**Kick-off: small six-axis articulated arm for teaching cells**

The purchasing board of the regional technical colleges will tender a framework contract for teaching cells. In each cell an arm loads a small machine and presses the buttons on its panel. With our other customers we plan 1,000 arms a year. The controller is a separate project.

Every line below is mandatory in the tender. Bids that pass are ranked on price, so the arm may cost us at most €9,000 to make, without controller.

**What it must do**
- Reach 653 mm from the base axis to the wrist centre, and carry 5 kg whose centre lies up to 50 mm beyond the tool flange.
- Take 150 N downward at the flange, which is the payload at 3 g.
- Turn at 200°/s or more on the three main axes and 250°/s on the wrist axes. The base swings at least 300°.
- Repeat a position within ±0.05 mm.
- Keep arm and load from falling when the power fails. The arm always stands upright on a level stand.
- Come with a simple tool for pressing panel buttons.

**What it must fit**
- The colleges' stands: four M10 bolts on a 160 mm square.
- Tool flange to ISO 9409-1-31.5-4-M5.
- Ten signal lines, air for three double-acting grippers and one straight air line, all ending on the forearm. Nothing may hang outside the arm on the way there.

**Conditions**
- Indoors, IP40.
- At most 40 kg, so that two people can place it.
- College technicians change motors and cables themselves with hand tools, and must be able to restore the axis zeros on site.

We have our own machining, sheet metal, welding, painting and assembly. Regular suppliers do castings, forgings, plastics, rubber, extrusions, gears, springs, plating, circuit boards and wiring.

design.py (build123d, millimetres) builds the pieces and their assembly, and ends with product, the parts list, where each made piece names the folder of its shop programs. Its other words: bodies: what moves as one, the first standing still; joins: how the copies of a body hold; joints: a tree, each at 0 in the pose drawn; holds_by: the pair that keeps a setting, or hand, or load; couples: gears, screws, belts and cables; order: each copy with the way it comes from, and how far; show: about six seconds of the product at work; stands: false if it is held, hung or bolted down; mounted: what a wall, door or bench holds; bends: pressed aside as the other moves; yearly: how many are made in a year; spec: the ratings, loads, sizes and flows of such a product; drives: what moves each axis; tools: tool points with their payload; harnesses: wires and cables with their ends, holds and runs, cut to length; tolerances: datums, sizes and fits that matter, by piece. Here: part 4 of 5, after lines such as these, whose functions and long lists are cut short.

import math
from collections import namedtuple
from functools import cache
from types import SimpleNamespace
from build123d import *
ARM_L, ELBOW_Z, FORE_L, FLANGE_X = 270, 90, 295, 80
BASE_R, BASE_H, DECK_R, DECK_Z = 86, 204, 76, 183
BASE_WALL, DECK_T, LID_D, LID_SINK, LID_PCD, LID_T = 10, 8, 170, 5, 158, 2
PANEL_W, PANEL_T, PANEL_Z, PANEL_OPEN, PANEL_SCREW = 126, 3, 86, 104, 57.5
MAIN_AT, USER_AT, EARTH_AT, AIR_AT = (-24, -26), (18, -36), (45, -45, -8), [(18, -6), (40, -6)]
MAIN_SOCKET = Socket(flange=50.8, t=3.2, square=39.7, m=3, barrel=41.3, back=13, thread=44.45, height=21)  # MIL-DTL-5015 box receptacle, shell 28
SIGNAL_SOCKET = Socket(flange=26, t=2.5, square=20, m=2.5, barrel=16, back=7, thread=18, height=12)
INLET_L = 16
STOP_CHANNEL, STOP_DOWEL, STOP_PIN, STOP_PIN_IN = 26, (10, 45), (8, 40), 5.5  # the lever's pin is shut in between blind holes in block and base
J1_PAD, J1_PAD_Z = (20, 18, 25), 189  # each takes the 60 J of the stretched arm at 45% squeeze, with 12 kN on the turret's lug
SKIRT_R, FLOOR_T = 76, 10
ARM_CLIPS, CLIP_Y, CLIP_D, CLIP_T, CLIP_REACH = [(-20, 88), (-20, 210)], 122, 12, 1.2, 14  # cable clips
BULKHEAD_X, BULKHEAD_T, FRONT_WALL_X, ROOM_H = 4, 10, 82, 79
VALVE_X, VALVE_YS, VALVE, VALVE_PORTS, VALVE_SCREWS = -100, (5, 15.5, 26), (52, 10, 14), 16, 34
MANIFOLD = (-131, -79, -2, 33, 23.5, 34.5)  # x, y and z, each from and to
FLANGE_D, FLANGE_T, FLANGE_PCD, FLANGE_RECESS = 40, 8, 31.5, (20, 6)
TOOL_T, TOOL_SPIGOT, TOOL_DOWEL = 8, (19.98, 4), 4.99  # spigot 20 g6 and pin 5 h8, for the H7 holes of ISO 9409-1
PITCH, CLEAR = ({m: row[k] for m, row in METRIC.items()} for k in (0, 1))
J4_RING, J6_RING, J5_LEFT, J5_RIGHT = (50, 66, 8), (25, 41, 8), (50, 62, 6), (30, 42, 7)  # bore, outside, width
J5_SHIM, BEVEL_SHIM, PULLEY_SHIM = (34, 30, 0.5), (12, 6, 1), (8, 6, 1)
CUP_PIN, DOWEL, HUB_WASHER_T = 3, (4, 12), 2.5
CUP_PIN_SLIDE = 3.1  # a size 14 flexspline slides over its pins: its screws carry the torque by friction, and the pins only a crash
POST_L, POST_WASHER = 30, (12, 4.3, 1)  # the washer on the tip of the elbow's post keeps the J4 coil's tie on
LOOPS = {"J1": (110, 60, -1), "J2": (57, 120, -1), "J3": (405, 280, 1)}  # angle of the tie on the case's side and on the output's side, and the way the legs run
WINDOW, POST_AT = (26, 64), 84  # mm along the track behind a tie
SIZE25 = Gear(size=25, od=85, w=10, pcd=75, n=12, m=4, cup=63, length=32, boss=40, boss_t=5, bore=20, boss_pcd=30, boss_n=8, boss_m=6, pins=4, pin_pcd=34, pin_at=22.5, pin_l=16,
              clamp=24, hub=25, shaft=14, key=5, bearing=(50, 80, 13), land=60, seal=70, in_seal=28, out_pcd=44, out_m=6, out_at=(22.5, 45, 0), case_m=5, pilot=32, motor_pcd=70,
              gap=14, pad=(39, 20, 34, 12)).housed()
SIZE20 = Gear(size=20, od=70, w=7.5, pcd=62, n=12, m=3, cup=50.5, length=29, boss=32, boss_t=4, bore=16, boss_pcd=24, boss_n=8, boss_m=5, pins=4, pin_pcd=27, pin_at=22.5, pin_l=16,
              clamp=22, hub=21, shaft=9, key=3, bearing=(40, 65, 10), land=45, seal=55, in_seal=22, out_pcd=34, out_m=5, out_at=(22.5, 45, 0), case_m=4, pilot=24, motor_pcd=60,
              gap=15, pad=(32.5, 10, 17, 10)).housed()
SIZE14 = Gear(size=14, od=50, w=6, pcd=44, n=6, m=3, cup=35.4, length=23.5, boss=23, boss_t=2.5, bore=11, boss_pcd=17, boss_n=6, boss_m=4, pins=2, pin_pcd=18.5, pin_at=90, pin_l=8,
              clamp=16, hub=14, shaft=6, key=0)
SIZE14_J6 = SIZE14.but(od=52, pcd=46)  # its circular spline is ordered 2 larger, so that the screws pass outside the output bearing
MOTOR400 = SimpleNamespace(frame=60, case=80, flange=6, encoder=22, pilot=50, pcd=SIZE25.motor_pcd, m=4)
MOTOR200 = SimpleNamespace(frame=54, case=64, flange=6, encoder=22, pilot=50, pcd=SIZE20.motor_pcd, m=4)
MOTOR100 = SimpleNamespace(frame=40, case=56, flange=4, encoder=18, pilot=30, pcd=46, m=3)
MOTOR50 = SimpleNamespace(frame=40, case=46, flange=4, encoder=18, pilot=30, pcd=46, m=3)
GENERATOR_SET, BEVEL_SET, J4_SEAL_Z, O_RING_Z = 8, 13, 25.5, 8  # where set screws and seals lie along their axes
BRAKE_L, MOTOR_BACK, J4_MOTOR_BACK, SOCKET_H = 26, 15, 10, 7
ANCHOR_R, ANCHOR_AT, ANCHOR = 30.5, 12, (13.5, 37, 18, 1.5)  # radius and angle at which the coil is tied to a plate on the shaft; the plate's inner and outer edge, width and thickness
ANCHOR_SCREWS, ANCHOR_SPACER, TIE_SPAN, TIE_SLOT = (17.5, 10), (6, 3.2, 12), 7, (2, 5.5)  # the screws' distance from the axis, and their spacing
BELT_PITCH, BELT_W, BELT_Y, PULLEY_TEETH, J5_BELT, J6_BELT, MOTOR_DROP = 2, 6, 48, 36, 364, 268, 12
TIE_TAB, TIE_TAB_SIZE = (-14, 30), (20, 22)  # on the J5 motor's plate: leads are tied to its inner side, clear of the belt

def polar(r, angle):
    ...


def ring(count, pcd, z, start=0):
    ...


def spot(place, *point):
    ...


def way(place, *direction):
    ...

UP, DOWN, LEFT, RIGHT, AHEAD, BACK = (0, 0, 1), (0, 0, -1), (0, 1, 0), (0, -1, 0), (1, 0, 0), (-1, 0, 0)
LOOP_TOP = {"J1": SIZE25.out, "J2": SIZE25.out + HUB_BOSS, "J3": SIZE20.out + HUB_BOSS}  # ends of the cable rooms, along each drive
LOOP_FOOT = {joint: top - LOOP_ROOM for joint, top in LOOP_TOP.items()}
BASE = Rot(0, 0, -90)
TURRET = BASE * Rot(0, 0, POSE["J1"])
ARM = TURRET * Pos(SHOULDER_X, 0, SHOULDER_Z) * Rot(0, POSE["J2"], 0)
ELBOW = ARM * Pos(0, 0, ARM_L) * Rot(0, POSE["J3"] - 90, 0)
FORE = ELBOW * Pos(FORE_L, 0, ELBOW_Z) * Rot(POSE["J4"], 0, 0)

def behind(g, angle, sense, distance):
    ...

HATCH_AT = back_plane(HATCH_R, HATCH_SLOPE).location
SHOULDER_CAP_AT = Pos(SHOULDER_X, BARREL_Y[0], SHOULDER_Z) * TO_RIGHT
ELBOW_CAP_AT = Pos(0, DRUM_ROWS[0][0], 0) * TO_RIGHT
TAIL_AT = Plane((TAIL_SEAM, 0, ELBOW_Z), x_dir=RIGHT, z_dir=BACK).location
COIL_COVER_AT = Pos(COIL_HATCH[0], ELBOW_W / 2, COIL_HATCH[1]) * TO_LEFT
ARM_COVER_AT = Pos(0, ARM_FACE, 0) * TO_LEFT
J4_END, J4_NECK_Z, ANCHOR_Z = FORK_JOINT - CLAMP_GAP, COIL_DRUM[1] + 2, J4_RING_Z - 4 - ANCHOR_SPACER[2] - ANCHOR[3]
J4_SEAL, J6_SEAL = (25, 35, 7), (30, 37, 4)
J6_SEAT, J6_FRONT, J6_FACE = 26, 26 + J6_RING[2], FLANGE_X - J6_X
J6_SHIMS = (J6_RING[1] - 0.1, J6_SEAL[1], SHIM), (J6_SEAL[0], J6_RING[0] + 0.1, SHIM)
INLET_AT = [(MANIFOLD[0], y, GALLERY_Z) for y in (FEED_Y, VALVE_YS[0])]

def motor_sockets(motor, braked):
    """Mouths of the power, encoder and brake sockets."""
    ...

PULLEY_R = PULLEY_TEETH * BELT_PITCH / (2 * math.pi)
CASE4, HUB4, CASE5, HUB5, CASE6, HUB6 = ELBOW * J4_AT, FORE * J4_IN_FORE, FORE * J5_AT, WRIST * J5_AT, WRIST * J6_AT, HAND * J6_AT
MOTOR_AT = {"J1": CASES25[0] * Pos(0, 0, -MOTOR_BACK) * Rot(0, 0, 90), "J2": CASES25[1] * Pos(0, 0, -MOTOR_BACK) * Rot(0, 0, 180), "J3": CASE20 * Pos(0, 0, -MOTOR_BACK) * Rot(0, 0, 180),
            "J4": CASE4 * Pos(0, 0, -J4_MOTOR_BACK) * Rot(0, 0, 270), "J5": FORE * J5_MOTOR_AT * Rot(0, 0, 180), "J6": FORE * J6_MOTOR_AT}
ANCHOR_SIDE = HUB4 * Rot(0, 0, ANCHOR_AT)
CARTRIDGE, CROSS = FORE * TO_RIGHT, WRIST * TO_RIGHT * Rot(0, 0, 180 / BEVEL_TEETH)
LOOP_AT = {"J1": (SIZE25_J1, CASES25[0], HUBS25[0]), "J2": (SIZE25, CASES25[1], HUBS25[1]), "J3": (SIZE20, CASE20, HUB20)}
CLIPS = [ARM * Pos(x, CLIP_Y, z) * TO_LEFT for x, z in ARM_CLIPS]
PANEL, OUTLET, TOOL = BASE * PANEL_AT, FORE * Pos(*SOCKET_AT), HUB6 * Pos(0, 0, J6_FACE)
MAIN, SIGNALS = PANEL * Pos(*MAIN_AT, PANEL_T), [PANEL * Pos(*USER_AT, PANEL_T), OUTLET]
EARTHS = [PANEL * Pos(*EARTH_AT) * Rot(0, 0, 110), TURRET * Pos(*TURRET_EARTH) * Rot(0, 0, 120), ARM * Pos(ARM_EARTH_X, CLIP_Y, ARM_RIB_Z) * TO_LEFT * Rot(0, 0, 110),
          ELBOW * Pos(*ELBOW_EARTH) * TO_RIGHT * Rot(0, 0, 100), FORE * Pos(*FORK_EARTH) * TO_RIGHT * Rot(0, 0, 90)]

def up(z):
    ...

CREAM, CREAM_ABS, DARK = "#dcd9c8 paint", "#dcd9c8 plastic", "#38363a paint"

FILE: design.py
RATIOS = {"J1": (25, 80, 63), "J2": (25, 100, 87), "J3": (20, 80, 44), "J4": (14, 80, 7.8), "J5": (14, 80, 7.8), "J6": (14, 50, 5.4)}  # size, ratio, rated N m
REDUCER_GRAMS = {25: (182, 58, 180), 20: (118, 40, 122), 14: (45, 17, 28)}
MOTORS = {"J1": (MOTOR400, 400, 1.27, False), "J2": (MOTOR400, 400, 1.27, True), "J3": (MOTOR200, 200, 0.64, True),
          "J4": (MOTOR100, 100, 0.32, True), "J5": (MOTOR50, 50, 0.16, True), "J6": (MOTOR50, 50, 0.16, False)}  # sizes, watts, rated N m, brake
MOTOR_GRAMS = {400: (1200, 400, 100, 500), 200: (760, 260, 80, 400), 100: (340, 110, 50, 230), 50: (260, 90, 50, 230)}


def made(names, material, finish):
    return {name: {"folder": name.lower().replace(" ", "_"), "material": material, "finish": finish} for name in names.split(", ")}


def standard(table):
    return {name: {"bought": size} for size, names in table.items() for name in names.split(", ")}


def bought(what, material, finish, grams, *threads, **more):
    return {"bought": what, "material": material, "finish": finish, "grams": grams, **({"threads": list(threads)} if threads else {}), **more}


def thread(d, start, end, male=False, pitch=None):
    return {"male": male, "d": d, "pitch": pitch or PITCH[d], "from": list(start), "to": list(end)}


def bearing(name, kind, sizes, grams):
    what = f"{kind} {sizes[0]} x {sizes[1]} x {sizes[2]}"
    return {name.format(ring): bought(what, "bearing steel", "ground steel", round(share * grams)) for ring, share in (("outer", 0.6), ("inner", 0.4))}


def seal(*sizes):
    return bought("rotary shaft seal {} x {} x {}, type A, nbr".format(*sizes), "rubber", "black rubber", round(sizes[1] / 6))


def shim(outside, bore, thickness):
    return bought(f"precision shim ring {bore:.0f} x {outside:.0f} x {thickness}, steel", "steel", "bright steel", round(0.0062 * (outside ** 2 - bore ** 2) * thickness, 1))


def hard_dowel(d, length):
    return bought(f"hardened dowel pin {d} m6 x {length}, steel, ISO 8734", "steel", "ground steel", round(0.0062 * d * d * length, 1))


def stop_pad(*sizes):
    return bought("urethane bumper block {} x {} x {}, 95 Shore A".format(*sizes), "rubber", "#c8862a rubber", round(0.0012 * math.prod(sizes), 1))


def fitting(hose):
    return bought(f"push-in pneumatic fitting M5, {hose} mm tube, round body with inner hexagon", "brass", "black plastic", hose - 1, thread(5, (0, 0, 0), (0, 0, -3.5), True))


def axis_pieces(joint):
    (size, ratio, torque), (motor, watts, rated, braked) = RATIOS[joint], MOTORS[joint]
    g = {25: SIZE25, 20: SIZE20, 14: SIZE14}[size]
    reducer = (f"strain wave gear, size {size} cup set with {g.shaft} mm input bore, ratio {ratio}, {torque} N m" + (joint in ("J2", "J3")) * ", high-torque teeth"
               + (joint == "J6") * f", circular spline to order: {SIZE14_J6.od} outside, holes on {SIZE14_J6.pcd}" + (size == 14) * f", pin holes to order: {CUP_PIN_SLIDE}")
    servo = (f"AC servomotor 200 V {watts} W, {rated} N m at 3000 rpm, 5000 rpm at most, 17-bit absolute encoder"
             + braked * ", spring-applied brake 24 V" + (joint == "J5") * " 0.32 N m" + (joint == "J4") * ", oil-tight shaft" + (joint == "J6") * ", bus terminator 120 ohm")
    tip = MOTOR_BACK + g.w - 0.5
    hub_threads = [] if g.key else [thread(3, (g.hub / 2, 0, GENERATOR_SET), (g.shaft / 2, 0, GENERATOR_SET))]
    shaft_threads = [thread(g.m, (0, 0, tip), (0, 0, tip - 9))] if g.key else []
    flange_threads = [thread(3, (x, y, 0), (x, y, -motor.flange)) for x, y, _ in ring(4, motor.pcd, 0, 45)] if motor is MOTOR50 else []
    return {f"{joint} circular spline": bought(reducer, "cast iron", "grey steel", REDUCER_GRAMS[size][0]),
            f"{joint} flexspline": bought(reducer, "alloy steel", "bright steel", REDUCER_GRAMS[size][1]),
            f"{joint} wave generator": bought(reducer, "bearing steel", "bright steel", REDUCER_GRAMS[size][2], *hub_threads),
            f"{joint} motor stator": bought(servo, "steel", "black paint", MOTOR_GRAMS[watts][0], *flange_threads),
            f"{joint} motor rotor": bought(servo, "steel", "bright steel", MOTOR_GRAMS[watts][1], *shaft_threads),
            f"{joint} encoder": bought(servo, "aluminium", "#7a1f1f paint", MOTOR_GRAMS[watts][2]),
            **({f"{joint} brake": bought(servo, "steel", "grey steel", MOTOR_GRAMS[watts][3])} if braked else {})}


PIECES = {
    # The castings are solution treated and aged to T6 before they are milled
    **made("Base", "aluminium A356", DARK),
    **made("Turret, Upper arm, Elbow housing, Fork, Wrist body", "aluminium A356", CREAM),
    **made("Shoulder cap, Hatch cover, Arm cover, Elbow cap, Tail cover, Forearm cover", "ABS", CREAM_ABS),
    **made("Gear case 25, Gear case 20, J1 retainer, J2 retainer, J3 retainer, Motor flange 25, Motor flange 20, J4 gear case, J4 motor flange, J4 ring plate, Nose cap, Stop block, Stop lever", "steel C45", "blackened steel"),
    **made("J1 output hub, Output hub 25, Output hub 20, Bearing disc 25, Bearing disc 20, Bearing disc 14, Clamp ring 25, Clamp ring 20, Clamp ring 14, End cap 25, End cap 20, "
           "J4 shaft, J5 clamp ring, J5 gear case, J5 input shaft, J6 cross shaft, J6 input shaft", "steel C45", "oiled steel"),
    **made("Tool flange, Seal sleeve", "stainless steel 303", "stainless steel"),
    **made("J6 gear case", "steel C45", CREAM),
    **made("J5 input block, Bevel cartridge, Manifold", "aluminium 6061-T6", "anodised aluminium"),
    **made("Tool plate", "aluminium 6061-T6", "black anodised"),
    **made("Pusher", "aluminium 6061-T6", "anodised aluminium"),
    **made("Bottom plate", "steel DC01", DARK),
    **made("Connector panel, Battery plate, Wrist motor plate, J6 motor plate, Bearing keeper, Coil anchor", "steel DC01", "zinc steel"),
    "Coil liner": {"folder": "coil_liner", "material": "PET", "finish": "white plastic", "flexible": True},
    **made("Coil cover", "steel DC01", CREAM),
    **made("J1 hub washer, Hub washer 25, Hub washer 20", "structural steel S355", "blackened steel"),
    **made("J2 stop buffer, J3 stop buffer", "PA6", "white plastic"),
    **made("Coil drum", "acetal (POM)", "white plastic"),
    **made("Battery board", "FR4", "green plastic"),
    **{name: piece for joint in RATIOS for name, piece in axis_pieces(joint).items()},
    **bearing("Output bearing {} 25", "crossed roller bearing", SIZE25.bearing, 270),
    **bearing("Output bearing {} 20", "crossed roller bearing", SIZE20.bearing, 150),
    **bearing("J4 bearing {}", "sealed crossed roller bearing", J4_RING, 80),
    **bearing("J6 bearing {}", "crossed roller bearing", J6_RING, 50),
    **bearing("J5 left bearing {}", "sealed thin section bearing", J5_LEFT, 36),
    **bearing("J5 right bearing {}", "sealed thin section bearing", J5_RIGHT, 24),
    **{f"Output seal {g.size}": seal(g.land, g.seal, 7) for g in (SIZE25, SIZE20)},
    **{f"Input seal {g.size}": seal(g.shaft + 3, g.in_seal, 5) for g in (SIZE25, SIZE20)},
    **{f"Key {g.size}": bought(f"parallel key DIN 6885 B {g.key} x {g.key} x 10", "steel", "bright steel", g.key // 2) for g in (SIZE25, SIZE20)},
    "J4 seal": seal(*J4_SEAL), "J6 seal": seal(*J6_SEAL),
    "Pulley": bought("timing pulley GT2, 36 teeth, 6 mm belt, bore 6, flanged, hubless", "aluminium", "aluminium", 8, thread(3, (PULLEY_R - 1, 0, 0), (3, 0, 0))),
    **{f"{joint} belt": bought(f"timing belt round-tooth 2 mm, 6 wide, endless, {length} long, {length // 2} teeth", "rubber", "black rubber", 3, flexible=True) for joint, length in (("J5", J5_BELT), ("J6", J6_BELT))},
    "Bevel gear": bought("mitre gear module 0.8, 20 teeth, bore 6, hardened and lapped", "alloy steel", "bright steel", 9, thread(3, (6, 0, BEVEL_SET), (3, 0, BEVEL_SET))),
    "Bevel shim": bought("shim ring 6 x 12 x 1, steel, DIN 988", "steel", "bright steel", 0.7),  # picked to set the backlash
    "J5 shim": bought("precision shim ring 30 x 34 x 0.5, steel", "steel", "bright steel", 0.8),  # picked to preload the wrist's two bearings
    **{f"Outer shim {g.size}": shim(*g.outer_shim) for g in (SIZE25, SIZE20)}, **{f"Inner shim {g.size}": shim(*g.inner_shim) for g in (SIZE25, SIZE20)},
    "J6 outer shim": shim(*J6_SHIMS[0]), "J6 inner shim": shim(*J6_SHIMS[1]), "Pulley shim": shim(*PULLEY_SHIM),
    "Flexspline pin": hard_dowel(CUP_PIN, SIZE25.pin_l), "Wrist flexspline pin": hard_dowel(CUP_PIN, SIZE14.pin_l), "Case dowel": hard_dowel(*DOWEL), "Hub dowel": hard_dowel(*DOWEL),
    "Fork dowel": hard_dowel(*DOWEL), "J1 stop pin": hard_dowel(*STOP_PIN), "Stop block dowel": hard_dowel(*STOP_DOWEL),
    "Tool dowel": bought("dowel pin 5 h8 x 10, steel, ISO 2338", "steel", "ground steel", 1.5),  # tight in the plate, and a slip fit in the flange
    "J5 stop pin": bought("hardened pull dowel pin 5 m6 x 16, steel, ISO 8735", "steel", "ground steel", 2),  # the bevel cartridge's flange keeps it in
    "J5 stop buffer": bought("urethane sleeve 9 x 5 x 6, 90 Shore A", "rubber", "#c8862a rubber", 0.3),
    "J1 stop buffer": stop_pad(*J1_PAD),
    "Valve": bought("pneumatic solenoid valve 5/2, 10 mm, manifold mounted with its gasket, exhausts in the body, 24 V DC 0.5 W, two coils", "aluminium", "light grey plastic", 28),
    "Air outlet 4": fitting(4), "Air outlet 6": fitting(6), "Manifold fitting 4": fitting(4), "Manifold fitting 6": fitting(6),
    **{f"Air inlet {hose}": bought(f"bulkhead push-in pneumatic union M14x1, 8 to {hose} mm tube", "brass", "nickel", 28, thread(14, (0, 0, 0), (0, 0, -INLET_L), True, 1)) for hose in (4, 6)},
    "Air inlet nut": bought("panel nut M14x1", "brass", "nickel", 3, thread(14, (0, 0, 0), (0, 0, 4), pitch=1)),
    "Main socket": bought("circular panel socket, MIL-DTL-5015 shell 28, insert 28-21, 37 crimp contacts, 500 V 13 A, square flange", "aluminium", "#4a4d3a paint", 70),
    "Signal socket": bought("circular panel socket, shell 16, 19 crimp contacts, 125 V 3 A, square flange", "zinc", "black paint", 16),
    "Dust cap": bought("dust cap for a circular socket, shell 16", "rubber", "#b0202e rubber", 3),
    "Cable post": bought(f"hexagon standoff M4 x {POST_L}, male 8 and female", "brass", "nickel", 7, thread(4, (0, 0, 0), (0, 0, -8), True), thread(4, (0, 0, POST_L), (0, 0, POST_L - 9))),
    "Post washer": bought("large washer 4.3 x 12 x 1, steel, DIN 9021", "steel", "zinc steel", 0.8),
    "Cable clip": bought(f"nylon loop clamp for a {CLIP_D} mm cable bundle, M4", "PA6", "black plastic", 1),
    "Anchor spacer": bought("round spacer {} x {} x {}, steel".format(*ANCHOR_SPACER), "steel", "zinc steel", 1.9),
    "Earth washer": bought("serrated lock washer 4.3 x 8 x 0.5, DIN 6798 A", "spring steel", "zinc steel", 0.1),
    "Earth terminal washer": bought("serrated lock washer 5.3 x 10 x 0.6, DIN 6798 A", "spring steel", "zinc steel", 0.2),
    # The drives' cap screws are class 12.9, on degreased faces: 12 kN on M6, 8.5 kN on M5, 4.5 kN on M4.
    # Screws and set screws go in with medium thread locker; those of the ABS covers have a nylon patch instead, and the gallery plug has thread sealant.
    **standard({
        "ISO4762 M2x18": "Valve screw",
        "ISO4762 M3x8": "Shoulder cap screw, Arm cover screw, Elbow cap screw, Tail cover screw, Forearm cover screw, J4 motor screw",
        "ISO4762 M3x10": "Forearm tip screw, End screw 20, J4 spline screw", "ISO4762 M3x20": "Anchor screw", "ISO4762 M3x12": "Ring plate screw",
        "ISO4762 M3x16": "Spline screw 20, J5 spline screw, Nose screw", "ISO4762 M3x45": "J6 case screw", "ISO4762 M3x30": "Flange screw 20",
        "ISO4762 M4x10": "End screw 25", "ISO4762 M4x12": "Motor screw 25, Motor screw 20, Pusher screw", "ISO4762 M4x14": "Flexspline screw 14",
        "ISO4762 M4x16": "J5 flexspline screw, J6 flexspline screw", "ISO4762 M4x20": "Spline screw 25, J4 case screw, Fork screw", "ISO4762 M4x35": "Flange screw 25", "ISO4762 M4x60": "Case screw 20",
        "ISO4762 M5x14": "Tool screw", "ISO4762 M5x20": "Flexspline screw 20", "ISO4762 M5x35": "Hub screw 20", "ISO4762 M5x70": "Case screw 25",
        "ISO4762 M6x20": "Flexspline screw 25, Turret screw", "ISO4762 M6x35": "Hub screw 25", "ISO4762 M6x45": "Stop block screw",
        "ISO7380 M2.5x6": "Signal socket screw", "ISO7380 M3x6": "Wrist motor screw, Main socket screw, Board screw, Coil cover screw", "ISO7380 M3x8": "Hatch cover screw, Cheek screw, Motor plate screw",
        "ISO7380 M3x10": "Manifold screw", "ISO7380 M4x8": "Earth screw, Post screw", "ISO7380 M4x10": "Clip screw, Bottom plate screw, Panel screw, Battery plate screw",
        "ISO7380 M5x8": "Grease plug", "ISO7380 M5x12": "Earth terminal screw", "NYLON M5": "Grease plug washer",
        "ISO4026 M3x3": "Bevel set screw, Gallery plug", "ISO4026 M3x4": "Generator set screw", "ISO4026 M3x6": "Pulley set screw",
        "STANDOFF M3x8": "Board standoff", "ORING 51x1.5": "J6 O-ring",
        "BEARING 684": "J5 tail bearing outer, J5 tail bearing inner", "BEARING 686": "Pulley bearing outer, Pulley bearing inner", "BEARING 626": "J6 input bearing outer, J6 input bearing inner"})}


# ======== Bodies and order of assembly

def copies(names):
    """ "Pin, Screw-3, Nut-1..4": the first pin, the third screw and four nuts."""
    found = []
    for name in names.split(", "):
        piece, _, numbers = name.rpartition("-")
        if name.startswith("@") or not numbers[0].isdigit():
            found.append(name if name.startswith("@") else name + "-1")
        else:
            span = numbers.split("..")
            found += [f"{piece}-{k}" for k in range(int(span[0]), int(span[-1]) + 1)]
    return found


def put(names, place=None, direction=UP, travel=60):
    return {"put": copies(names), **({"from": list(way(place, *direction)), "travel": travel} if place else {})}


def steered(names, place, *moves):
    """For what goes in round a corner; the moves lead from its place outward."""
    return {"put": copies(names), "path": [list(way(place, *move)) for move in moves]}


def group(name, *steps):
    return {"group": name, "steps": list(steps)}


def motor_body(joint):
    return f"{joint} motor stator, {joint} encoder" + MOTORS[joint][3] * f", {joint} brake"


def whole_motor(joint):
    return f"{motor_body(joint)}, {joint} motor rotor"


def both_rings(name, k=1):
    return f"{name} outer-{k}, {name} inner-{k}"


def large_drive(joint, k):
    """The copies of J1, J2 or J3 by body, their joins, and the steps that build the drive on the bench, greased and with sealant on its flanges."""
    g, at, _ = LOOP_AT[joint]

    def own(names, count=1):
        return ", ".join(f"{name} {g.size}-{(k - 1) * count + 1}..{k * count}" for name in names.split(", "))
    axis = int(joint[1])
    pins, hub_dowel, plug_washer, plug = f"Flexspline pin-{4 * axis - 3}..{4 * axis}", f"Hub dowel-{axis}", f"Grease plug washer-{axis}", f"Grease plug-{axis}"
    retainer_dowel, link_dowel = f"Case dowel-{2 * axis - 1}", f"Case dowel-{2 * axis}"
    hub, washer, hub_screws = ("J1 output hub", "J1 hub washer", "Turret screw-1..8") if joint == "J1" else (f"Output hub {g.size}", f"Hub washer {g.size}", f"Hub screw {g.size}-1..8")
    return SimpleNamespace(
        case_screws=own("Case screw", 8), hub_washer=washer, hub_screws=hub_screws,
        fixed=", ".join([own("Gear case, Motor flange, Output bearing outer, Outer shim, Output seal, Input seal"), own("Spline screw, Case screw", 8), own("Flange screw, Motor screw", 4),
                         f"{joint} retainer, {joint} circular spline", retainer_dowel, link_dowel, motor_body(joint)]),
        output=", ".join([hub, washer, own("Bearing disc, Clamp ring, Output bearing inner, Inner shim"), own("Flexspline screw", 8), hub_screws, pins, hub_dowel, plug_washer, plug, f"{joint} flexspline"]),
        rotor=own("End cap, End screw, Key") + f", {joint} motor rotor, {joint} wave generator",
        pressed=[own("Output seal") + f", {joint} retainer", own("Input seal, Motor flange"), *[f"{pin}, {hub}" for pin in copies(f"{pins}, {hub_dowel}")],
                 *[f"{dowel}, " + own("Gear case") for dowel in (retainer_dowel, link_dowel)]],
        steps=[group(f"{joint} motor", put(own("Motor flange")), put(own("Input seal"), at, DOWN), put(whole_motor(joint), at, DOWN), put(own("Motor screw", 4), at, DOWN, 150),
                     steered(own("Key"), at, (6, 0, 0), (0, 0, 30)), put(f"{joint} wave generator", at), put(own("End cap"), at), put(own("End screw"), at)),
               group(f"{joint} hub", put(hub), put(hub_dowel, at)),
               group(f"{joint} drive", put(own("Gear case")), put(own("Output bearing outer, Output bearing inner"), at), put(own("Outer shim"), at), put(retainer_dowel, at), put(link_dowel, at, DOWN),
                     put(f"{joint} retainer", at), put(own("Output seal"), at), put(f"@{joint} hub", at), put(own("Inner shim"), at, DOWN),
                     put(own("Bearing disc"), at, DOWN), put(f"{joint} flexspline", at, DOWN), put(pins, at, DOWN), put(own("Clamp ring"), at, DOWN), put(own("Flexspline screw", 8), at, DOWN),
                     put(f"{joint} circular spline", at, DOWN), put(own("Spline screw", 8), at, DOWN), put(f"@{joint} motor", at, DOWN),
                     *[steered(screw, at, (0, 0, -40), (*polar(50, 90 * n), 0)) for n, screw in enumerate(copies(own("Flange screw", 4)))], put(plug_washer, at), put(plug, at))])


J1, J2, J3 = large_drive("J1", 1), large_drive("J2", 2), large_drive("J3", 1)
BODIES = {
    "base": "Base", "stop lever": "Stop lever",

    "turret": f"Turret, {J1.output}, {J2.fixed}, Cable post-2, Earth washer-2, Earth screw-2, Shoulder cap, Shoulder cap screw-1..3, Hatch cover, Hatch cover screw-1..4",
    "upper arm": f"Upper arm, {J2.output}, {J3.output}, Cable clip-1..2, Clip screw-1..2, Earth washer-3, Earth screw-3, J2 stop buffer-1..2, J3 stop buffer-1..2, Arm cover, Arm cover screw-1..6",
    "elbow": f"Elbow housing, {J3.fixed}, Cable post-3, Elbow cap, Elbow cap screw-1..3, Tail cover, Tail cover screw-1..4, J4 bearing outer, J4 ring plate, "
             "Post washer, Post screw, Coil liner, Coil cover, Coil cover screw-1..4, Earth washer-4, Earth screw-4, "
             f"Ring plate screw-1..12, J4 gear case, J4 seal, J4 motor flange, J4 case screw-1..4, J4 spline screw-1..6, J4 motor screw-1..4, J4 circular spline, {motor_body('J4')}",
    "forearm": "Fork, J4 bearing inner, J4 shaft, Fork screw-1..7, J4 flexspline, Clamp ring 14, Flexspline screw 14-1..6, Wrist flexspline pin-1..2, Fork dowel, Coil drum, Coil anchor, Anchor spacer-1..2, Anchor screw-1..2, "
               "Earth washer-5, Earth screw-5, J5 gear case, J5 input block, J5 circular spline, J5 spline screw-1..6, "
               f"Cheek screw-1..10, J5 left bearing inner, J5 right bearing inner, Pulley bearing outer-1..3, {motor_body('J5')}, {motor_body('J6')}, Wrist motor plate, J6 motor plate, Wrist motor screw-1..8, "
               "Motor plate screw-1..8, J5 belt, J6 belt, Bevel cartridge, J5 shim, J5 stop pin, J5 stop buffer, Manifold, Manifold screw-1..2, Gallery plug, Valve-1..3, Valve screw-1..6, Air outlet 4-1..6, "
               "Air outlet 6, Manifold fitting 4, Manifold fitting 6, Signal socket-2, Signal socket screw-5..8, Dust cap, Forearm cover-1..2, Forearm cover screw-1..8, Forearm tip screw-1..2",
    "wrist": "Wrist body, J5 flexspline, J5 clamp ring, J5 flexspline screw-1..5, Wrist flexspline pin-3..4, J6 outer shim, "
             "J5 left bearing outer, J5 right bearing outer, J5 tail bearing outer, J6 input bearing outer-1..2, Bearing keeper, "
             "J6 circular spline, J6 gear case, J6 O-ring, J6 case screw-1..6, Nose cap, Nose screw-1..6, J6 bearing outer, J6 seal",
    "flange": "Tool flange, J6 flexspline, Clamp ring 14-2, J6 bearing inner, Bearing disc 14, Seal sleeve, J6 flexspline screw-1..6, Wrist flexspline pin-5..6, J6 inner shim, "
              "Tool plate, Pusher, Tool dowel, Tool screw-1..4, Pusher screw-1..2",
    "J1 rotor": J1.rotor, "J2 rotor": J2.rotor, "J3 rotor": J3.rotor,
    "J4 rotor": "J4 motor rotor, J4 wave generator, Generator set screw",
    "J5 input": "J5 input shaft, J5 wave generator, Generator set screw-2, J5 tail bearing inner, Pulley bearing inner, Pulley shim, Pulley-3, Pulley set screw-3",
    "J5 rotor": "J5 motor rotor, Pulley, Pulley set screw",
    "J6 input": "J6 input shaft, J6 wave generator, Generator set screw-3, J6 input bearing inner-1..2, Bevel gear-2, Bevel shim-2, Bevel set screw-2",
    "J6 cross": "J6 cross shaft, Bevel gear, Bevel shim, Bevel set screw, Pulley bearing inner-2..3, Pulley-4, Pulley set screw-4",
    "J6 rotor": "J6 motor rotor, Pulley-2, Pulley set screw-2"}
PRESSED = [*J1.pressed, *J2.pressed, *J3.pressed, "J4 seal, J4 gear case", "J6 seal, Nose cap", "J5 stop pin, Fork", "J5 stop buffer, J5 stop pin", "Fork dowel, J4 shaft", "Coil drum, J4 shaft",
           *[f"{pin}, Stop block" for pin in copies("J1 stop pin, Stop block dowel-1..2")],
           *[f"Wrist flexspline pin-{2 * k + n}, {hub}" for k, hub in enumerate(("J4 shaft", "Wrist body", "Tool flange")) for n in (1, 2)],
           "Tool dowel, Tool plate", "Dust cap, Signal socket-2", *[f"Board standoff-{k}, Battery plate" for k in range(1, 5)]]
GLUED = ["J5 left bearing outer, Wrist body", "J5 right bearing outer, Wrist body", "J5 tail bearing outer, J5 clamp ring", "Pulley bearing outer, J5 input block",
         "Pulley bearing outer-2, Bevel cartridge", "Pulley bearing outer-3, Bevel cartridge", "Coil liner, Elbow housing",  # the bearing rings with retaining compound, the liner with transfer tape
         *[f"{joint} stop buffer-{k}, {seat}" for joint, seat in (("J1", "Stop block"), ("J2", "Upper arm"), ("J3", "Upper arm")) for k in (1, 2)]]  # the buffers are prised off for renewal
# Before a large drive is built, its flexspline, disc and hub are bolted up on a mandrel and the four pin holes are reamed through all three.
# So are those of the tool flange with its disc, and of the base with its stop block. They are then parted, washed, and kept as a marked set.
REAMED_TOGETHER = [["Bearing disc 25", "J1 output hub"], ["Bearing disc 25", "Output hub 25"], ["Bearing disc 20", "Output hub 20"],
                   ["Bearing disc 14", "Tool flange"], ["Stop block", "Base"]]
# Any tool must go on any flange, so pilot and pin hole are held to a close position in both
FLANGE_POSITION = 0.02
TOLERANCES = {"together": REAMED_TOGETHER,
              "Tool flange": {"features": [{"at": [x, 0, J6_FACE - 3], "position": FLANGE_POSITION} for x in (0, -FLANGE_PCD / 2)]},
              "Tool plate": {"features": [{"at": at, "position": FLANGE_POSITION} for at in ([TOOL_SPIGOT[0] / 2, 0, -2], [-FLANGE_PCD / 2, 0, 2])]}}


def wrist_motor(joint, k, plate):
    # The endless belt is slipped over both pulleys with the motor slid toward the wrist, then tensioned in the plate's slots
    at, four = MOTOR_AT[joint], f"{4 * k - 3}..{4 * k}"
    return [group(f"{joint} motor", put(whole_motor(joint)), put(plate, at), put(f"Wrist motor screw-{four}", at), put(f"Pulley-{k}", at), put(f"Pulley set screw-{k}", at, AHEAD)),
            put(f"@{joint} motor", at, UP, 110), {"put": copies(f"{joint} belt"), "in_place": "threaded"}, put(f"Motor plate screw-{four}", at)]


def lid(name, place, count):
    return [put(name, place), put(f"{name} screw-1..{count}", place)]


def earth_screw(k, travel=60):
    return [put(f"Earth {part}-{k}", EARTHS[k - 1], UP, travel) for part in ("washer", "screw")]


POST_WAY = (-10, 0, -10), (0, -110, 0)
# Elbow, forearm and wrist are built, wired and tested on the bench as one unit
ELBOW_UNIT = [
    put("Elbow housing"), steered("Cable post-3", ELBOW, (0, -12, 0), *POST_WAY), steered("Post washer", ELBOW, *POST_WAY),
    steered("Post screw", ELBOW, (0, -12, 0), *POST_WAY), *earth_screw(4, 100),
    put(both_rings("J4 bearing"), CASE4), put("J4 ring plate", CASE4), put("Ring plate screw-1..12", CASE4),
    group("J4 shaft", put("J4 shaft"), put("Fork dowel", CASE4), put("Wrist flexspline pin-1..2", CASE4, DOWN)), put("@J4 shaft", CASE4, DOWN, 190),
    put("Fork", CASE4), put("Fork screw-1..7", CASE4, DOWN, 200),
    put("Anchor spacer-1..2", CASE4, DOWN, 200), steered("Coil anchor", CASE4, (0, 16, 0), (0, 0, -10), (-6, 8, 0), (-20, 0, 0), (0, 60, 0)),
    put("Anchor screw-1..2", CASE4, DOWN, 200), put("Coil drum", CASE4, DOWN, 160),
    group("J4 case", put("J4 gear case"), put("J4 seal", CASE4)), put("@J4 case", CASE4, DOWN, 130), put("J4 flexspline", CASE4, DOWN, 120),
    put("Clamp ring 14", CASE4, DOWN, 120), put("Flexspline screw 14-1..6", CASE4, DOWN, 120), put("J4 circular spline", CASE4, DOWN, 110), put("J4 spline screw-1..6", CASE4, DOWN, 110),
    group("J4 motor", put(whole_motor("J4")), put("J4 motor flange", CASE4), put("J4 motor screw-1..4", CASE4, DOWN, 110), put("J4 wave generator", CASE4), put("Generator set screw", CASE4, AHEAD)),
    put("@J4 motor", CASE4, DOWN, 110), put("J4 case screw-1..4", CASE4, DOWN, 130),

    group("J6 input", put("J6 input shaft"), put("Bearing keeper", CASE6, DOWN), put(both_rings("J6 input bearing"), CASE6, DOWN), put(both_rings("J6 input bearing", 2), CASE6, DOWN),
          put("Bevel shim-2", CASE6, DOWN), put("Bevel gear-2", CASE6, DOWN), put("Bevel set screw-2", CASE6, AHEAD), put("J6 wave generator", CASE6), put("Generator set screw-3", CASE6, AHEAD)),
    group("wrist", put("Wrist body"), put(both_rings("J5 left bearing"), FORE, LEFT), put(both_rings("J5 right bearing"), FORE, RIGHT), put("J5 stop buffer", FORE, RIGHT), put("@J6 input", CASE6)),
    put("@wrist", FORE, AHEAD, 100), put("J5 gear case", FORE, LEFT), put("Cheek screw-1..5", FORE, LEFT), put("J5 stop pin", FORE, RIGHT),
    put("J5 flexspline", FORE, LEFT), put("Wrist flexspline pin-3..4", FORE, LEFT), put("J5 clamp ring", FORE, LEFT), put("J5 flexspline screw-1..5", FORE, LEFT),
    put(both_rings("J5 tail bearing"), FORE, LEFT), put("J5 circular spline", FORE, LEFT),
    group("J5 input", put("J5 input block"), put(both_rings("Pulley bearing"), CASE5), put("J5 input shaft", CASE5), put("J5 wave generator", CASE5), put("Generator set screw-2", CASE5, AHEAD),
          put("Pulley shim", CASE5, DOWN), put("Pulley-3", CASE5, DOWN), put("Pulley set screw-3", CASE5, AHEAD)),
    put("@J5 input", FORE, LEFT), put("J5 spline screw-1..6", FORE, LEFT),
    group("cartridge", put("Bevel cartridge"), put(both_rings("Pulley bearing", 2), CROSS, DOWN), put(both_rings("Pulley bearing", 3), CROSS), put("J6 cross shaft", CROSS, DOWN),
          put("J5 shim, Bevel shim", CROSS, DOWN), put("Bevel gear", CROSS, DOWN), put("Bevel set screw", CROSS, AHEAD), put("Pulley-4", CROSS), put("Pulley set screw-4", CROSS, AHEAD)),
    put("@cartridge", FORE, RIGHT), put("Cheek screw-6..10", FORE, RIGHT),
    # The two J6 splines are meshed in the open, in the nose; the wave generator enters last, turned slowly as the nose is pushed home
    group("J6 case", put("J6 gear case"), put("J6 O-ring", CASE6, DOWN)),
    group("nose", put("Nose cap"), put("J6 outer shim", CASE6, DOWN), put(both_rings("J6 bearing"), CASE6, DOWN), put("J6 inner shim", CASE6), put("J6 seal", CASE6), put("Seal sleeve", CASE6), put("Tool flange", CASE6),
          put("Bearing disc 14", CASE6, DOWN), put("J6 flexspline", CASE6, DOWN), put("Wrist flexspline pin-5..6", CASE6, DOWN), put("Clamp ring 14-2", CASE6, DOWN), put("J6 flexspline screw-1..6", CASE6, DOWN),
          put("@J6 case", CASE6, DOWN), put("Nose screw-1..6", CASE6), put("J6 circular spline", CASE6, DOWN)),
    put("@nose", CASE6), put("J6 case screw-1..6", CASE6),

    group("valves", put("Manifold"), put("Gallery plug", FORE, RIGHT), put("Valve-1..3", FORE, DOWN), put("Valve screw-1..6", FORE, DOWN), put("Manifold fitting 4, Manifold fitting 6", FORE, BACK)),
    put("@valves", FORE, LEFT, 80), put("Manifold screw-1..2", FORE), put("Air outlet 4-1..6, Air outlet 6", FORE),
    group("outlet", put("Signal socket-2")), put("@outlet", FORE), put("Signal socket screw-5..8", FORE), put("Dust cap", FORE),
    *wrist_motor("J5", 1, "Wrist motor plate"), *wrist_motor("J6", 2, "J6 motor plate"), *earth_screw(5),
    *J3.steps, put("@J3 drive", ELBOW, LEFT, 170), put(J3.case_screws, ELBOW, LEFT, 80),
    {"put": copies("Coil liner"), "in_place": "threaded"}, *lid("Coil cover", ELBOW * COIL_COVER_AT, 4)]

ORDER = [
    put("Base"), put("Cable post", BASE, DOWN, 200), *earth_screw(1), put("Earth terminal washer", BASE), put("Earth terminal screw", BASE),
    *J1.steps, put("@J1 drive", BASE, UP, 170), put(J1.case_screws, BASE, UP, 80),
    group("panel", put("Connector panel"), put("Main socket, Signal socket, Air inlet 4, Air inlet 6", PANEL), put("Main socket screw-1..4, Signal socket screw-1..4", PANEL),
          put("Air inlet nut-1..2", PANEL, DOWN)),
    put("@panel", PANEL), put("Panel screw-1..4", PANEL),
    put("Turret", BASE, UP, 80), steered(J1.hub_washer, TURRET, (0, 0, 15), (-20.5, 0, 0), (0, 0, 43), (-100, 0, 100)), put(J1.hub_screws, TURRET, UP, 170), *earth_screw(2, 170),
    group("J1 stop", put("Stop block"), put("Stop block dowel-1..2, J1 stop pin", BASE, AHEAD), put("J1 stop buffer-1..2", BASE, AHEAD), put("Stop lever", BASE, AHEAD)),
    put("@J1 stop", BASE, BACK), put("Stop block screw-1..4", BASE, BACK),
    steered("Cable post-2", TURRET, (0, -12, 0), (20, 0, 20), (0, -120, 0)),
    *J2.steps, put("@J2 drive", TURRET, LEFT, 200), put(J2.case_screws, TURRET, LEFT, 80),
    group("upper arm", put("Upper arm"), put("J2 stop buffer-1..2, J3 stop buffer-1..2", ARM, RIGHT, 80)), put("@upper arm", TURRET, LEFT, 80), put(J2.hub_washer, TURRET, LEFT), put(J2.hub_screws, TURRET, LEFT),
    group("elbow", *ELBOW_UNIT), put("@elbow", ELBOW, RIGHT, 80), put(J3.hub_washer, ELBOW, LEFT), put(J3.hub_screws, ELBOW, LEFT),
    put("Cable clip-1..2", ARM, LEFT), put("Clip screw-1..2", ARM, LEFT), *earth_screw(3),
    group("battery", put("Battery plate"), put("Board standoff-1..4", PANEL), put("Battery board", PANEL, DOWN), put("Board screw-1..4", PANEL, DOWN)),
    put("@battery", PANEL), put("Battery plate screw-1..4", PANEL), *lid("Bottom plate", BASE * Rot(180, 0, 0), 6),
    *lid("Hatch cover", TURRET * HATCH_AT, 4), *lid("Shoulder cap", TURRET * SHOULDER_CAP_AT, 3), *lid("Arm cover", ARM * ARM_COVER_AT, 6), *lid("Elbow cap", ELBOW * ELBOW_CAP_AT, 3),
    *lid("Tail cover", ELBOW * TAIL_AT, 4), put("Forearm cover", FORE, LEFT), put("Forearm cover screw-1..4, Forearm tip screw", FORE, LEFT),
    put("Forearm cover-2", FORE, RIGHT), put("Forearm cover screw-5..8, Forearm tip screw-2", FORE, RIGHT),
    group("tool", put("Tool plate"), put("Tool dowel", TOOL, DOWN), put("Pusher", TOOL), put("Pusher screw-1..2", TOOL, DOWN)), put("@tool", TOOL), put("Tool screw-1..4", TOOL, UP, 80)]


# ======== Wiring
# The controller is a cabinet of its own, and everything ends at the base's sockets.
#
# Rail          Source                                            Load
# 200 V 3-phase six servo amplifiers, 2 kVA in all                J1, J2 2.8 A (8.4 peak); J3 1.6 A (4.8); J4 1.1 A (3.3); J5, J6 0.9 A (2.7)
# 24 V brakes   the controller's brake relay, 1.5 A               J2 0.36 A, J3 0.3 A; J4 and J5 0.25 A each, on one pair that is spliced in the elbow
# 5 V           the controller, through the board's 1 A fuse      six encoders of 60 mA on one RS-485 bus; 4.8 V reach J6
# 3.6 V         two lithium cells on the battery board            the encoders' turn counters, 0.3 mA
# 24 V user     the controller's hand outputs, 1 A a line         six valve coils of 21 mA, and ten lines to the forearm's socket
#
# Each rail's overcurrent trip is in the controller, and every wire is insulated for 600 V.
# Main socket: pins 1 to 24 are U, V, W and earth of J1 to J6, 25 to 30 the brakes, 31 to 35 the encoder bus and its screen, 36 the base's earth and 37 that of the moving links.
# The controller's two-channel stop circuit opens the amplifiers' contactors, shorts the motors' windings and opens the brake relay; the springs apply the brakes.
#
# Four harnesses, each finished and tested on the bench, meet in plug pairs under the turret's hatch, the arm's cover and the forearm's right cover.
# The first three hold one rolling loop each, which is laid while its room is open:
# its plugs go through the next link's window as that link is brought up, and its second tie is then drawn tight from outside the room.

BUNDLE_R = 6
PHASES = {"J1": (22, 2.8), "J2": (22, 2.8), "J3": (24, 1.6), "J4": (26, 1.1), "J5": (26, 0.9), "J6": (26, 0.9)}  # AWG, amps
BRAKE_AMPS = {"J2": 0.36, "J3": 0.3, "J4": 0.25, "J5": 0.25}
BRAKE_POLES, WRIST_BRAKES = [("+", "yellow"), ("-", "brown")], ("J4", "J5")
BUS = [("+5V", "red 0.34 mm2"), ("GND", "black 0.34 mm2"), ("SD+", "blue"), ("SD-", "white"), ("SCREEN", "grey"), ("BAT", "orange")]  # the fifth is the screen's drain wire
HOSES = {4: 2.5, 6: 4}
LOOP_LEGS = {"J1": 245, "J2": 230, "J3": 220}  # degrees round the gear case, both legs together
INLINE = {"power": "Micro-Fit 2x11", "user": "DF11 2x10", "bus": "JST SM 6", "air 4": "fitting", "air 6": "fitting"}


def lead(place, *points):
    return [list(spot(place, *point)) for point in points]


def end(on, by, place, point=(0, 0, 0), out=UP, row=AHEAD, **more):
    return {"on": on, "by": by, "at": list(spot(place, *point)), "out": list(way(place, *out)), "row": list(way(place, *row)), **more}


def hold(place, point, along, **how):
    return {**how, "at": list(spot(place, *point)), "along": list(way(place, *along))}


def braided(*via):
    return {"via": list(via), "cover": "braid"}


def solder_cups(on, place, sizes, rings, pitch):
    cups = [(0, 0, -sizes.back), *[cup for k in range(1, rings + 1) for cup in ring(6 * k, 2 * k * pitch, -sizes.back)]]
    return end(on, "solder", place, cups[0], DOWN, pins={str(k): cup for k, cup in enumerate(lead(place, *cups), 1)})


def earth_ends(*numbers):
    """Ring terminals for 1.5 to 2.5 mm2 take the wire that comes and the one that goes on."""
    return {f"earth {k}": end(f"Earth screw-{k}", "ring M4", EARTHS[k - 1], out=AHEAD, row=UP) for k in numbers}


def motor_ends(*joints, **more):
    """The bus comes in on one row of an encoder's plug, and goes on from the other."""
    ends = {}
    for joint in joints:
        motor, _, _, braked = MOTORS[joint]
        power, encoder, *brake = (MOTOR_AT[joint] * mouth for mouth in motor_sockets(motor, braked))
        housing = "motor stator" if motor is not MOTOR50 else "brake" if braked else "encoder"
        ends[f"{joint} power"] = end(f"{joint} {housing}-1", "Micro-Fit 2x2", power, **more)
        ends[f"{joint} encoder"] = end(f"{joint} encoder-1", "JST PHD 2x6", encoder, **more)
        if braked:
            ends[f"{joint} brake"] = end(f"{joint} brake-1", "JST PA 2", brake[0], **more)
    return ends


def junction(body, place, points, onward, lower, upper, after):
    """The ends of the lower harness and of the upper one, which meet at these points in plug pairs and push-in unions."""
    return [{f"{name} {own}": {"body": body, "by": by, "at": list(spot(place, *point)), "out": [sign * v for v in way(place, *onward)], "row": list(way(place, *AHEAD)),
                               "mates": f"{other}.{name} {far}", "after": after} for (name, by), point in zip(INLINE.items(), points)}
            for own, far, sign, other in (("out", "in", -1, upper), ("in", "out", 1, lower))]


def rolling_loop(joint, wall, floor, post, lie=None):
    """From the post through the wall's window, in a U round the gear case, and out through the floor: its holds and its run. lie: the radius at which it bears on the wall of a wide room."""
    (g, case, hub), (fixed, moving, sense), foot, top = LOOP_AT[joint], LOOPS[joint], LOOP_FOOT[joint], LOOP_TOP[joint]
    low, high = foot + BUNDLE_R, top - BUNDLE_R
    bend = (high - low) / 2

    def track(angle, back, z, r=None):
        return (*polar(r or (g.out_track if z > low + bend else g.track), behind(g, angle, sense, back)), z)
    x, y, _ = spot(case.inverse() * hub, *track(moving, 0, 0))
    ahead = (math.degrees(math.atan2(y, x)) - fixed + 180) % 360 - 180
    turn = fixed + (sense * LOOP_LEGS[joint] + ahead) / 2
    out, back = ([track(tie + (turn - tie) * k / 4, 0, z, lie) for k in range(1, 5)] for tie, z in ((fixed, low), (fixed + ahead, high)))
    bow = [track(turn, -forward, low + bend + rise, lie) for forward, rise in (polar(bend, a) for a in (-45, 0, 45))]
    return SimpleNamespace(
        holds={f"{joint} post": hold(case, track(fixed, POST_AT - 6 - BUNDLE_R, foot - DECK_T - POST_L + 5), (*polar(0.3, behind(g, fixed, sense, POST_AT) + 90 * sense), 1), tie=post),
               f"{joint} wall": hold(case, track(fixed, 0, low), (*polar(1, fixed + 90 * sense), 0), tie=wall),
               f"{joint} floor": hold(hub, track(moving, 0, high), (*polar(1, moving - 90 * sense), 0), tie=floor)},
        run=[*lead(case, track(fixed, 60, foot - DECK_T - 2), track(fixed, 45, foot - 2), track(fixed, 24, low - 1)), f"{joint} wall",
             round(math.radians(LOOP_LEGS[joint]) * (lie or g.track) + math.pi * bend), *lead(case, *out, *bow, *back[::-1]), f"{joint} floor"],
        onward=lead(hub, track(moving, 24, high + 1), track(moving, 45, top + FLOOR_T / 2), track(moving, 68, top + FLOOR_T + BUNDLE_R + 1)))


def wire(net, start, stop, awg, colour, *amps):
    return [net, start, stop, f"AWG{awg} PTFE 600 V {colour}", *amps]


def brake_pair(net, start, first_pin, stop, amps):
    return [wire(net + pole, f"{start}.{first_pin + k}", f"{stop}.{k + 1}", 26, colour, amps) for k, (pole, colour) in enumerate(BRAKE_POLES)]


def motor_wires(*joints):
    """From the main socket to these motors."""
    wires = []
    for joint in joints:
        (awg, amps), j = PHASES[joint], int(joint[1]) - 1
        wires += [wire(f"{joint} {phase}", f"main.{4 * j + k}", f"{joint} power.{k}", awg, colour, amps) for k, (phase, colour) in enumerate(zip("UVW", ("red", "white", "black")), 1)]
        wires.append(wire("PE", f"main.{4 * j + 4}", f"{joint} power.4", awg, "green-yellow"))
        if joint == WRIST_BRAKES[0]:
            wires += brake_pair("wrist brakes", "main", 23 + 2 * j, "brake splices", sum(BRAKE_AMPS[axis] for axis in WRIST_BRAKES))
        elif joint in BRAKE_AMPS and joint not in WRIST_BRAKES:
            wires += brake_pair(f"{joint} brake", "main", 23 + 2 * j, f"{joint} brake", BRAKE_AMPS[joint])
    return wires


def bonding(*pins):
    return [wire("PE", start, stop, 18, "green-yellow") for start, stop in zip(pins, pins[1:])]


def passing(comes_in, goes_out):
    """One harness's share of the wires from the base to elbow and forearm."""
    user = [*[wire(f"USER{k}", f"user.{k}", f"outlet.{k}", 28, "grey", 1) for k in range(1, 11)],
            *[wire(f"VALVE{k}{coil}", f"user.{7 + 3 * k + pin}", f"valve {k}.{pin}", 28, colour, 0.02)
              for k in (1, 2, 3) for pin, (coil, colour) in enumerate(zip(("A", "+", "B"), ("violet", "red", "blue")), 1)]]
    return [[net, f"{plug} in.{k}" if comes_in else start, f"{plug} out.{k}" if goes_out else stop, *rest]
            for plug, wires in (("power", motor_wires("J3", "J4", "J5", "J6")), ("user", user)) for k, (net, start, stop, *rest) in enumerate(wires, 1)]


def bus_cable(start, stop, encoders):
    row = len(BUS) * start.endswith("encoder")
    return {"kind": "6x0.08 screened twisted robot cable", "d": 4, "from": start, "to": stop,
            "cores": [[net, str(row + k), str(k), colour, round(0.06 * encoders, 2) if k < 3 else 0.01] for k, (net, colour) in enumerate(BUS, 1)]}


def hoses():
    return [{"kind": f"PU hose {hose}x{bore}", "d": hose, "from": f"air {hose} in", "to": f"air {hose} out"} for hose, bore in HOSES.items()]


LOOP1 = rolling_loop("J1", "Base-1", "Turret-1", "Cable post-1", DECK_R - BUNDLE_R - 2)
LOOP2 = rolling_loop("J2", "Turret-1", "Upper arm-1", "Cable post-2")
LOOP3 = rolling_loop("J3", "Elbow housing-1", "Upper arm-1", "Cable post-3")
TURRET_PLUGS = junction("turret", TURRET, [(x, -18, z) for x, z in ((-32, 273), (-25, 298), (-42, 284), (-15, 285), (-26, 285))], RIGHT, "Base", "Shoulder", "Case screw 25-16")
ARM_PLUGS = junction("upper arm", ARM, [(x, y, 149) for x, y in ((-22, 123), (-12, 137), (-46, 137), (-47, 124), (-30, 137))], UP, "Shoulder", "Forearm", "Hub screw 20-8")
ARM_TAILS = (60, 65, 54, 65, 64)

BASE_HARNESS = {
    "name": "Base", "after": "@panel",
    "ends": {"main": solder_cups("Main socket-1", MAIN, MAIN_SOCKET, 3, 4.8), "user": solder_cups("Signal socket-1", SIGNALS[0], SIGNAL_SOCKET, 2, 2.8), **earth_ends(1, 2),
             "board in": {"board": "Battery board-1", "ref": "J1"}, "board out": {"board": "Battery board-1", "ref": "J2"},
             **{f"air {hose} in": end(f"Air inlet {hose}-1", "fitting", PANEL, (*at, PANEL_T - INLET_L), DOWN) for hose, at in zip(HOSES, AIR_AT)},
             **motor_ends("J1"), **motor_ends("J2", after="Case screw 25-16"), **TURRET_PLUGS[0]},
    "holds": {**LOOP1.holds, "base": hold(BASE, (-70, 2, 70), (0.6, 0, 1)), "J1 motor": hold(BASE, (-42, 38, 80), AHEAD),
              "turret": hold(TURRET, (-42, 28, 278), (0.1, -1, 0.4)), "shoulder": hold(TURRET, (20, -20, 350), (0.5, -1, 0.7))},
    "runs": [
        ["main", 55, "base", 39, "J1 post"], ["user", 72, "base"], ["earth 1", 82, "base"], ["air 4 in", 72, "J1 post"], ["air 6 in", 86, "J1 post"],
        ["base", 135, *lead(BASE, (-84, 14, 46), (-84, 36, 60)), "J1 motor", 68, *lead(BASE, (-12, 58, 92)), "J1 power"], ["J1 motor", 36, "J1 encoder"],
        ["board in", 100, *lead(BASE, (-84, 28, 120), (-74, 26, 92)), "J1 motor"], ["board out", 90, *lead(BASE, (-82, 44, 120), (-74, 42, 92)), "J1 motor"],
        braided("J1 post", 93, *LOOP1.run, 105, *LOOP1.onward, "turret"), ["turret", 56, "earth 2"],
        *[["turret", length, f"{name} out"] for name, length in zip(INLINE, (42, 55, 35, 58, 52))],
        ["turret", 120, *lead(TURRET, (-20, 8, 306), (4, -4, 330)), "shoulder", 38, "J2 power"], ["shoulder", 58, "J2 brake"], ["shoulder", 90, "J2 encoder"]],
    "wires": [*bonding("main.36", "earth 1.1"), *bonding("main.37", "earth 2.1", "power out.22"), *motor_wires("J1", "J2"), *passing(False, True)],
    "cables": [{"kind": "5x0.25 screened twisted robot cable", "d": 4, "from": "main", "to": "board in",
                "cores": [[net.replace("+5V", "VIN"), str(30 + k), str(k), colour, 0.36 if k < 3 else 0.01] for k, (net, colour) in enumerate(BUS[:5], 1)]},
               bus_cable("board out", "J1 encoder", 6), bus_cable("J1 encoder", "J2 encoder", 5), bus_cable("J2 encoder", "bus out", 4), *hoses()]}

SHOULDER_HARNESS = {
    "name": "Shoulder", "after": "Case screw 25-16",
    "ends": {**TURRET_PLUGS[1], **earth_ends(3), **ARM_PLUGS[0]},
    "holds": {**LOOP2.holds, "hatch": hold(TURRET, (-16, -62, 286), (1, -0.6, 0)), "clip 1": hold(CLIPS[0], (-CLIP_REACH, 0, CLIP_D / 2 + CLIP_T), RIGHT, by="Cable clip-1")},
    "runs": [*[[f"{name} in", length, "hatch"] for name, length in zip(INLINE, (46, 45, 44, 46, 47))],
             braided("hatch", 78, *lead(TURRET, (20, -54, 288)), "J2 post", 93, *LOOP2.run, 165, *LOOP2.onward[:2], *lead(ARM, (-56, 136, 18), (-46, 135, 50)), "clip 1"),
             ["clip 1", 78, "earth 3"], *[["clip 1", length, f"{name} out"] for name, length in zip(INLINE, ARM_TAILS)]],
    "wires": [*bonding("power in.22", "earth 3.1", "power out.22"), *passing(True, True)],
    "cables": [bus_cable("bus in", "bus out", 4), *hoses()]}

# At J4 the bundle lies in a greased coil of 2.7 turns, 2.2 to 3.2 over the travel, which closes on the gear case's nose and the drum and opens against the liner.
# It is tied to the anchor on the shaft, and goes on from there in a fixed spiral through the cable way.
COIL_R, COIL_X, COIL_FROM, COIL_TO, COIL_POINTS = 28, (24, BULKHEAD_X + ANCHOR_Z - BUNDLE_R), 180, -798, 26
J4_COIL = [(COIL_X[0] + (COIL_X[1] - COIL_X[0]) * k / COIL_POINTS, *polar(COIL_R, COIL_FROM + (COIL_TO - COIL_FROM) * k / COIL_POINTS)) for k in range(COIL_POINTS)]
J4_SPIRAL = [(*polar(r, angle), z) for r, angle, z in ((30, -45, 60), (28, -80, 63), (23, -120, 68), (17, -155, 76), (14.5, -180, 88), (14.5, -195, 102))]
OUTLET_PLUGS = [{"body": "forearm", "by": "DF11 2x5", "at": list(spot(FORE, -105, -47, 19)), "out": list(way(FORE, *out)), "row": list(way(FORE, *UP)), "mates": other, "after": "Case screw 20-8"}
                for out, other in ((BACK, "Outlet.plug"), (AHEAD, "Forearm.outlet"))]
FOREARM_HARNESS = {
    "name": "Forearm", "after": "Case screw 20-8",
    "ends": {**ARM_PLUGS[1], **earth_ends(4, 5), **motor_ends("J3", "J4", "J5", "J6"), "outlet": OUTLET_PLUGS[0],
             "brake splices": hold(ELBOW, (42, -42, 22), LEFT, by="splice", body="elbow"),  # two insulated closed-end crimps, under the elbow cap
             **{f"air {hose} out": end(f"Manifold fitting {hose}-1", "fitting", FORE, (x - hose - 8, y, z), BACK, LEFT) for hose, (x, y, z) in zip(HOSES, INLET_AT)},
             **{f"valve {k}": end(f"Valve-{k}", "JST GH 3", FORE, (VALVE_X - VALVE[0] / 2, y, MANIFOLD[4] - VALVE[2] / 2), BACK, LEFT, keyed="numbered sleeves") for k, y in enumerate(VALVE_YS, 1)}},
    "holds": {**LOOP3.holds, "clip 2": hold(CLIPS[1], (-CLIP_REACH, 0, CLIP_D / 2 + CLIP_T), RIGHT, by="Cable clip-2"),
              "J3 post": hold(ELBOW, (41.5, -25, 42), (-0.3, -0.3, 0.9), tie="Cable post-3"),
              "drum": hold(ELBOW, (47, -14, 20), (-0.3, -0.55, 0.75)), "bulkhead": hold(ELBOW, (6, -33, 40), (-1, -0.3, 0.1)), "tail": hold(ELBOW, (-38, -38, 64), (-1, 0.1, 0.3)),
              "J4 anchor": hold(ANCHOR_SIDE, (ANCHOR_R, 0, ANCHOR_Z - BUNDLE_R), (0, -1, 0.1), tie="Coil anchor-1"),
              "forearm": hold(FORE, (-178, 0, 15), AHEAD), "valves": hold(FORE, (-150, 12, 15), AHEAD),
              "J6 leads": hold(MOTOR_AT["J5"], (*TIE_TAB, -3), BACK, tie="Wrist motor plate-1")},
    "runs": [
        *[[f"{name} in", length, "clip 2"] for name, length in zip(INLINE, ARM_TAILS)], braided("J3 post", 25, "drum", 73, *LOOP3.run, 165, *LOOP3.onward, *lead(ARM, (-43, 130, 240)), "clip 2"),
        ["drum", 32, "brake splices"],
        ["drum", 52, "bulkhead", 53, *lead(ELBOW, (-18, -38, 52)), "tail"], ["tail", 40, "J4 power"], ["tail", 55, "J4 brake"], ["tail", 76, "J4 encoder"], ["bulkhead", 85, *lead(ELBOW, (-32, -22, 30)), "earth 4"],
        ["bulkhead", 88, *lead(ELBOW, (-36, -34, 28), (-50, -30, 8)), "J3 power"], ["bulkhead", 88, *lead(ELBOW, (-36, -44, 28), (-48, -48, 8)), "J3 brake"], ["bulkhead", 75, *lead(ELBOW, (-22, -54, 34)), "J3 encoder"],
        braided("J3 post", 620, *lead(ELBOW * up(ELBOW_Z), *J4_COIL), "J4 anchor"), braided("J4 anchor", 121, *lead(HUB4, *J4_SPIRAL), "forearm"),
        ["forearm", 49, *lead(FORE, (-153, -10, 28)), "J5 power"], ["forearm", 55, *lead(FORE, (-152, -21, 26)), "J5 brake"], ["forearm", 110, *lead(FORE, (-117, -20, 16)), "J5 encoder"],
        ["forearm", 64, *lead(FORE, (-156, 20, 17)), "J6 leads", 50, "J6 power"], ["J6 leads", 64, "J6 encoder"], ["forearm", 65, *lead(FORE, (-168, -22, 18), (-173, -42, 12)), "earth 5"],
        ["forearm", 96, *lead(FORE, (-161, -22, 21), (-146, -40, 24)), "outlet"], ["forearm", 47, "air 4 out"], ["forearm", 36, "air 6 out"],
        ["forearm", 33, "valves", 24, "valve 1"], ["valves", 22, "valve 2"], ["valves", 27, "valve 3"]],
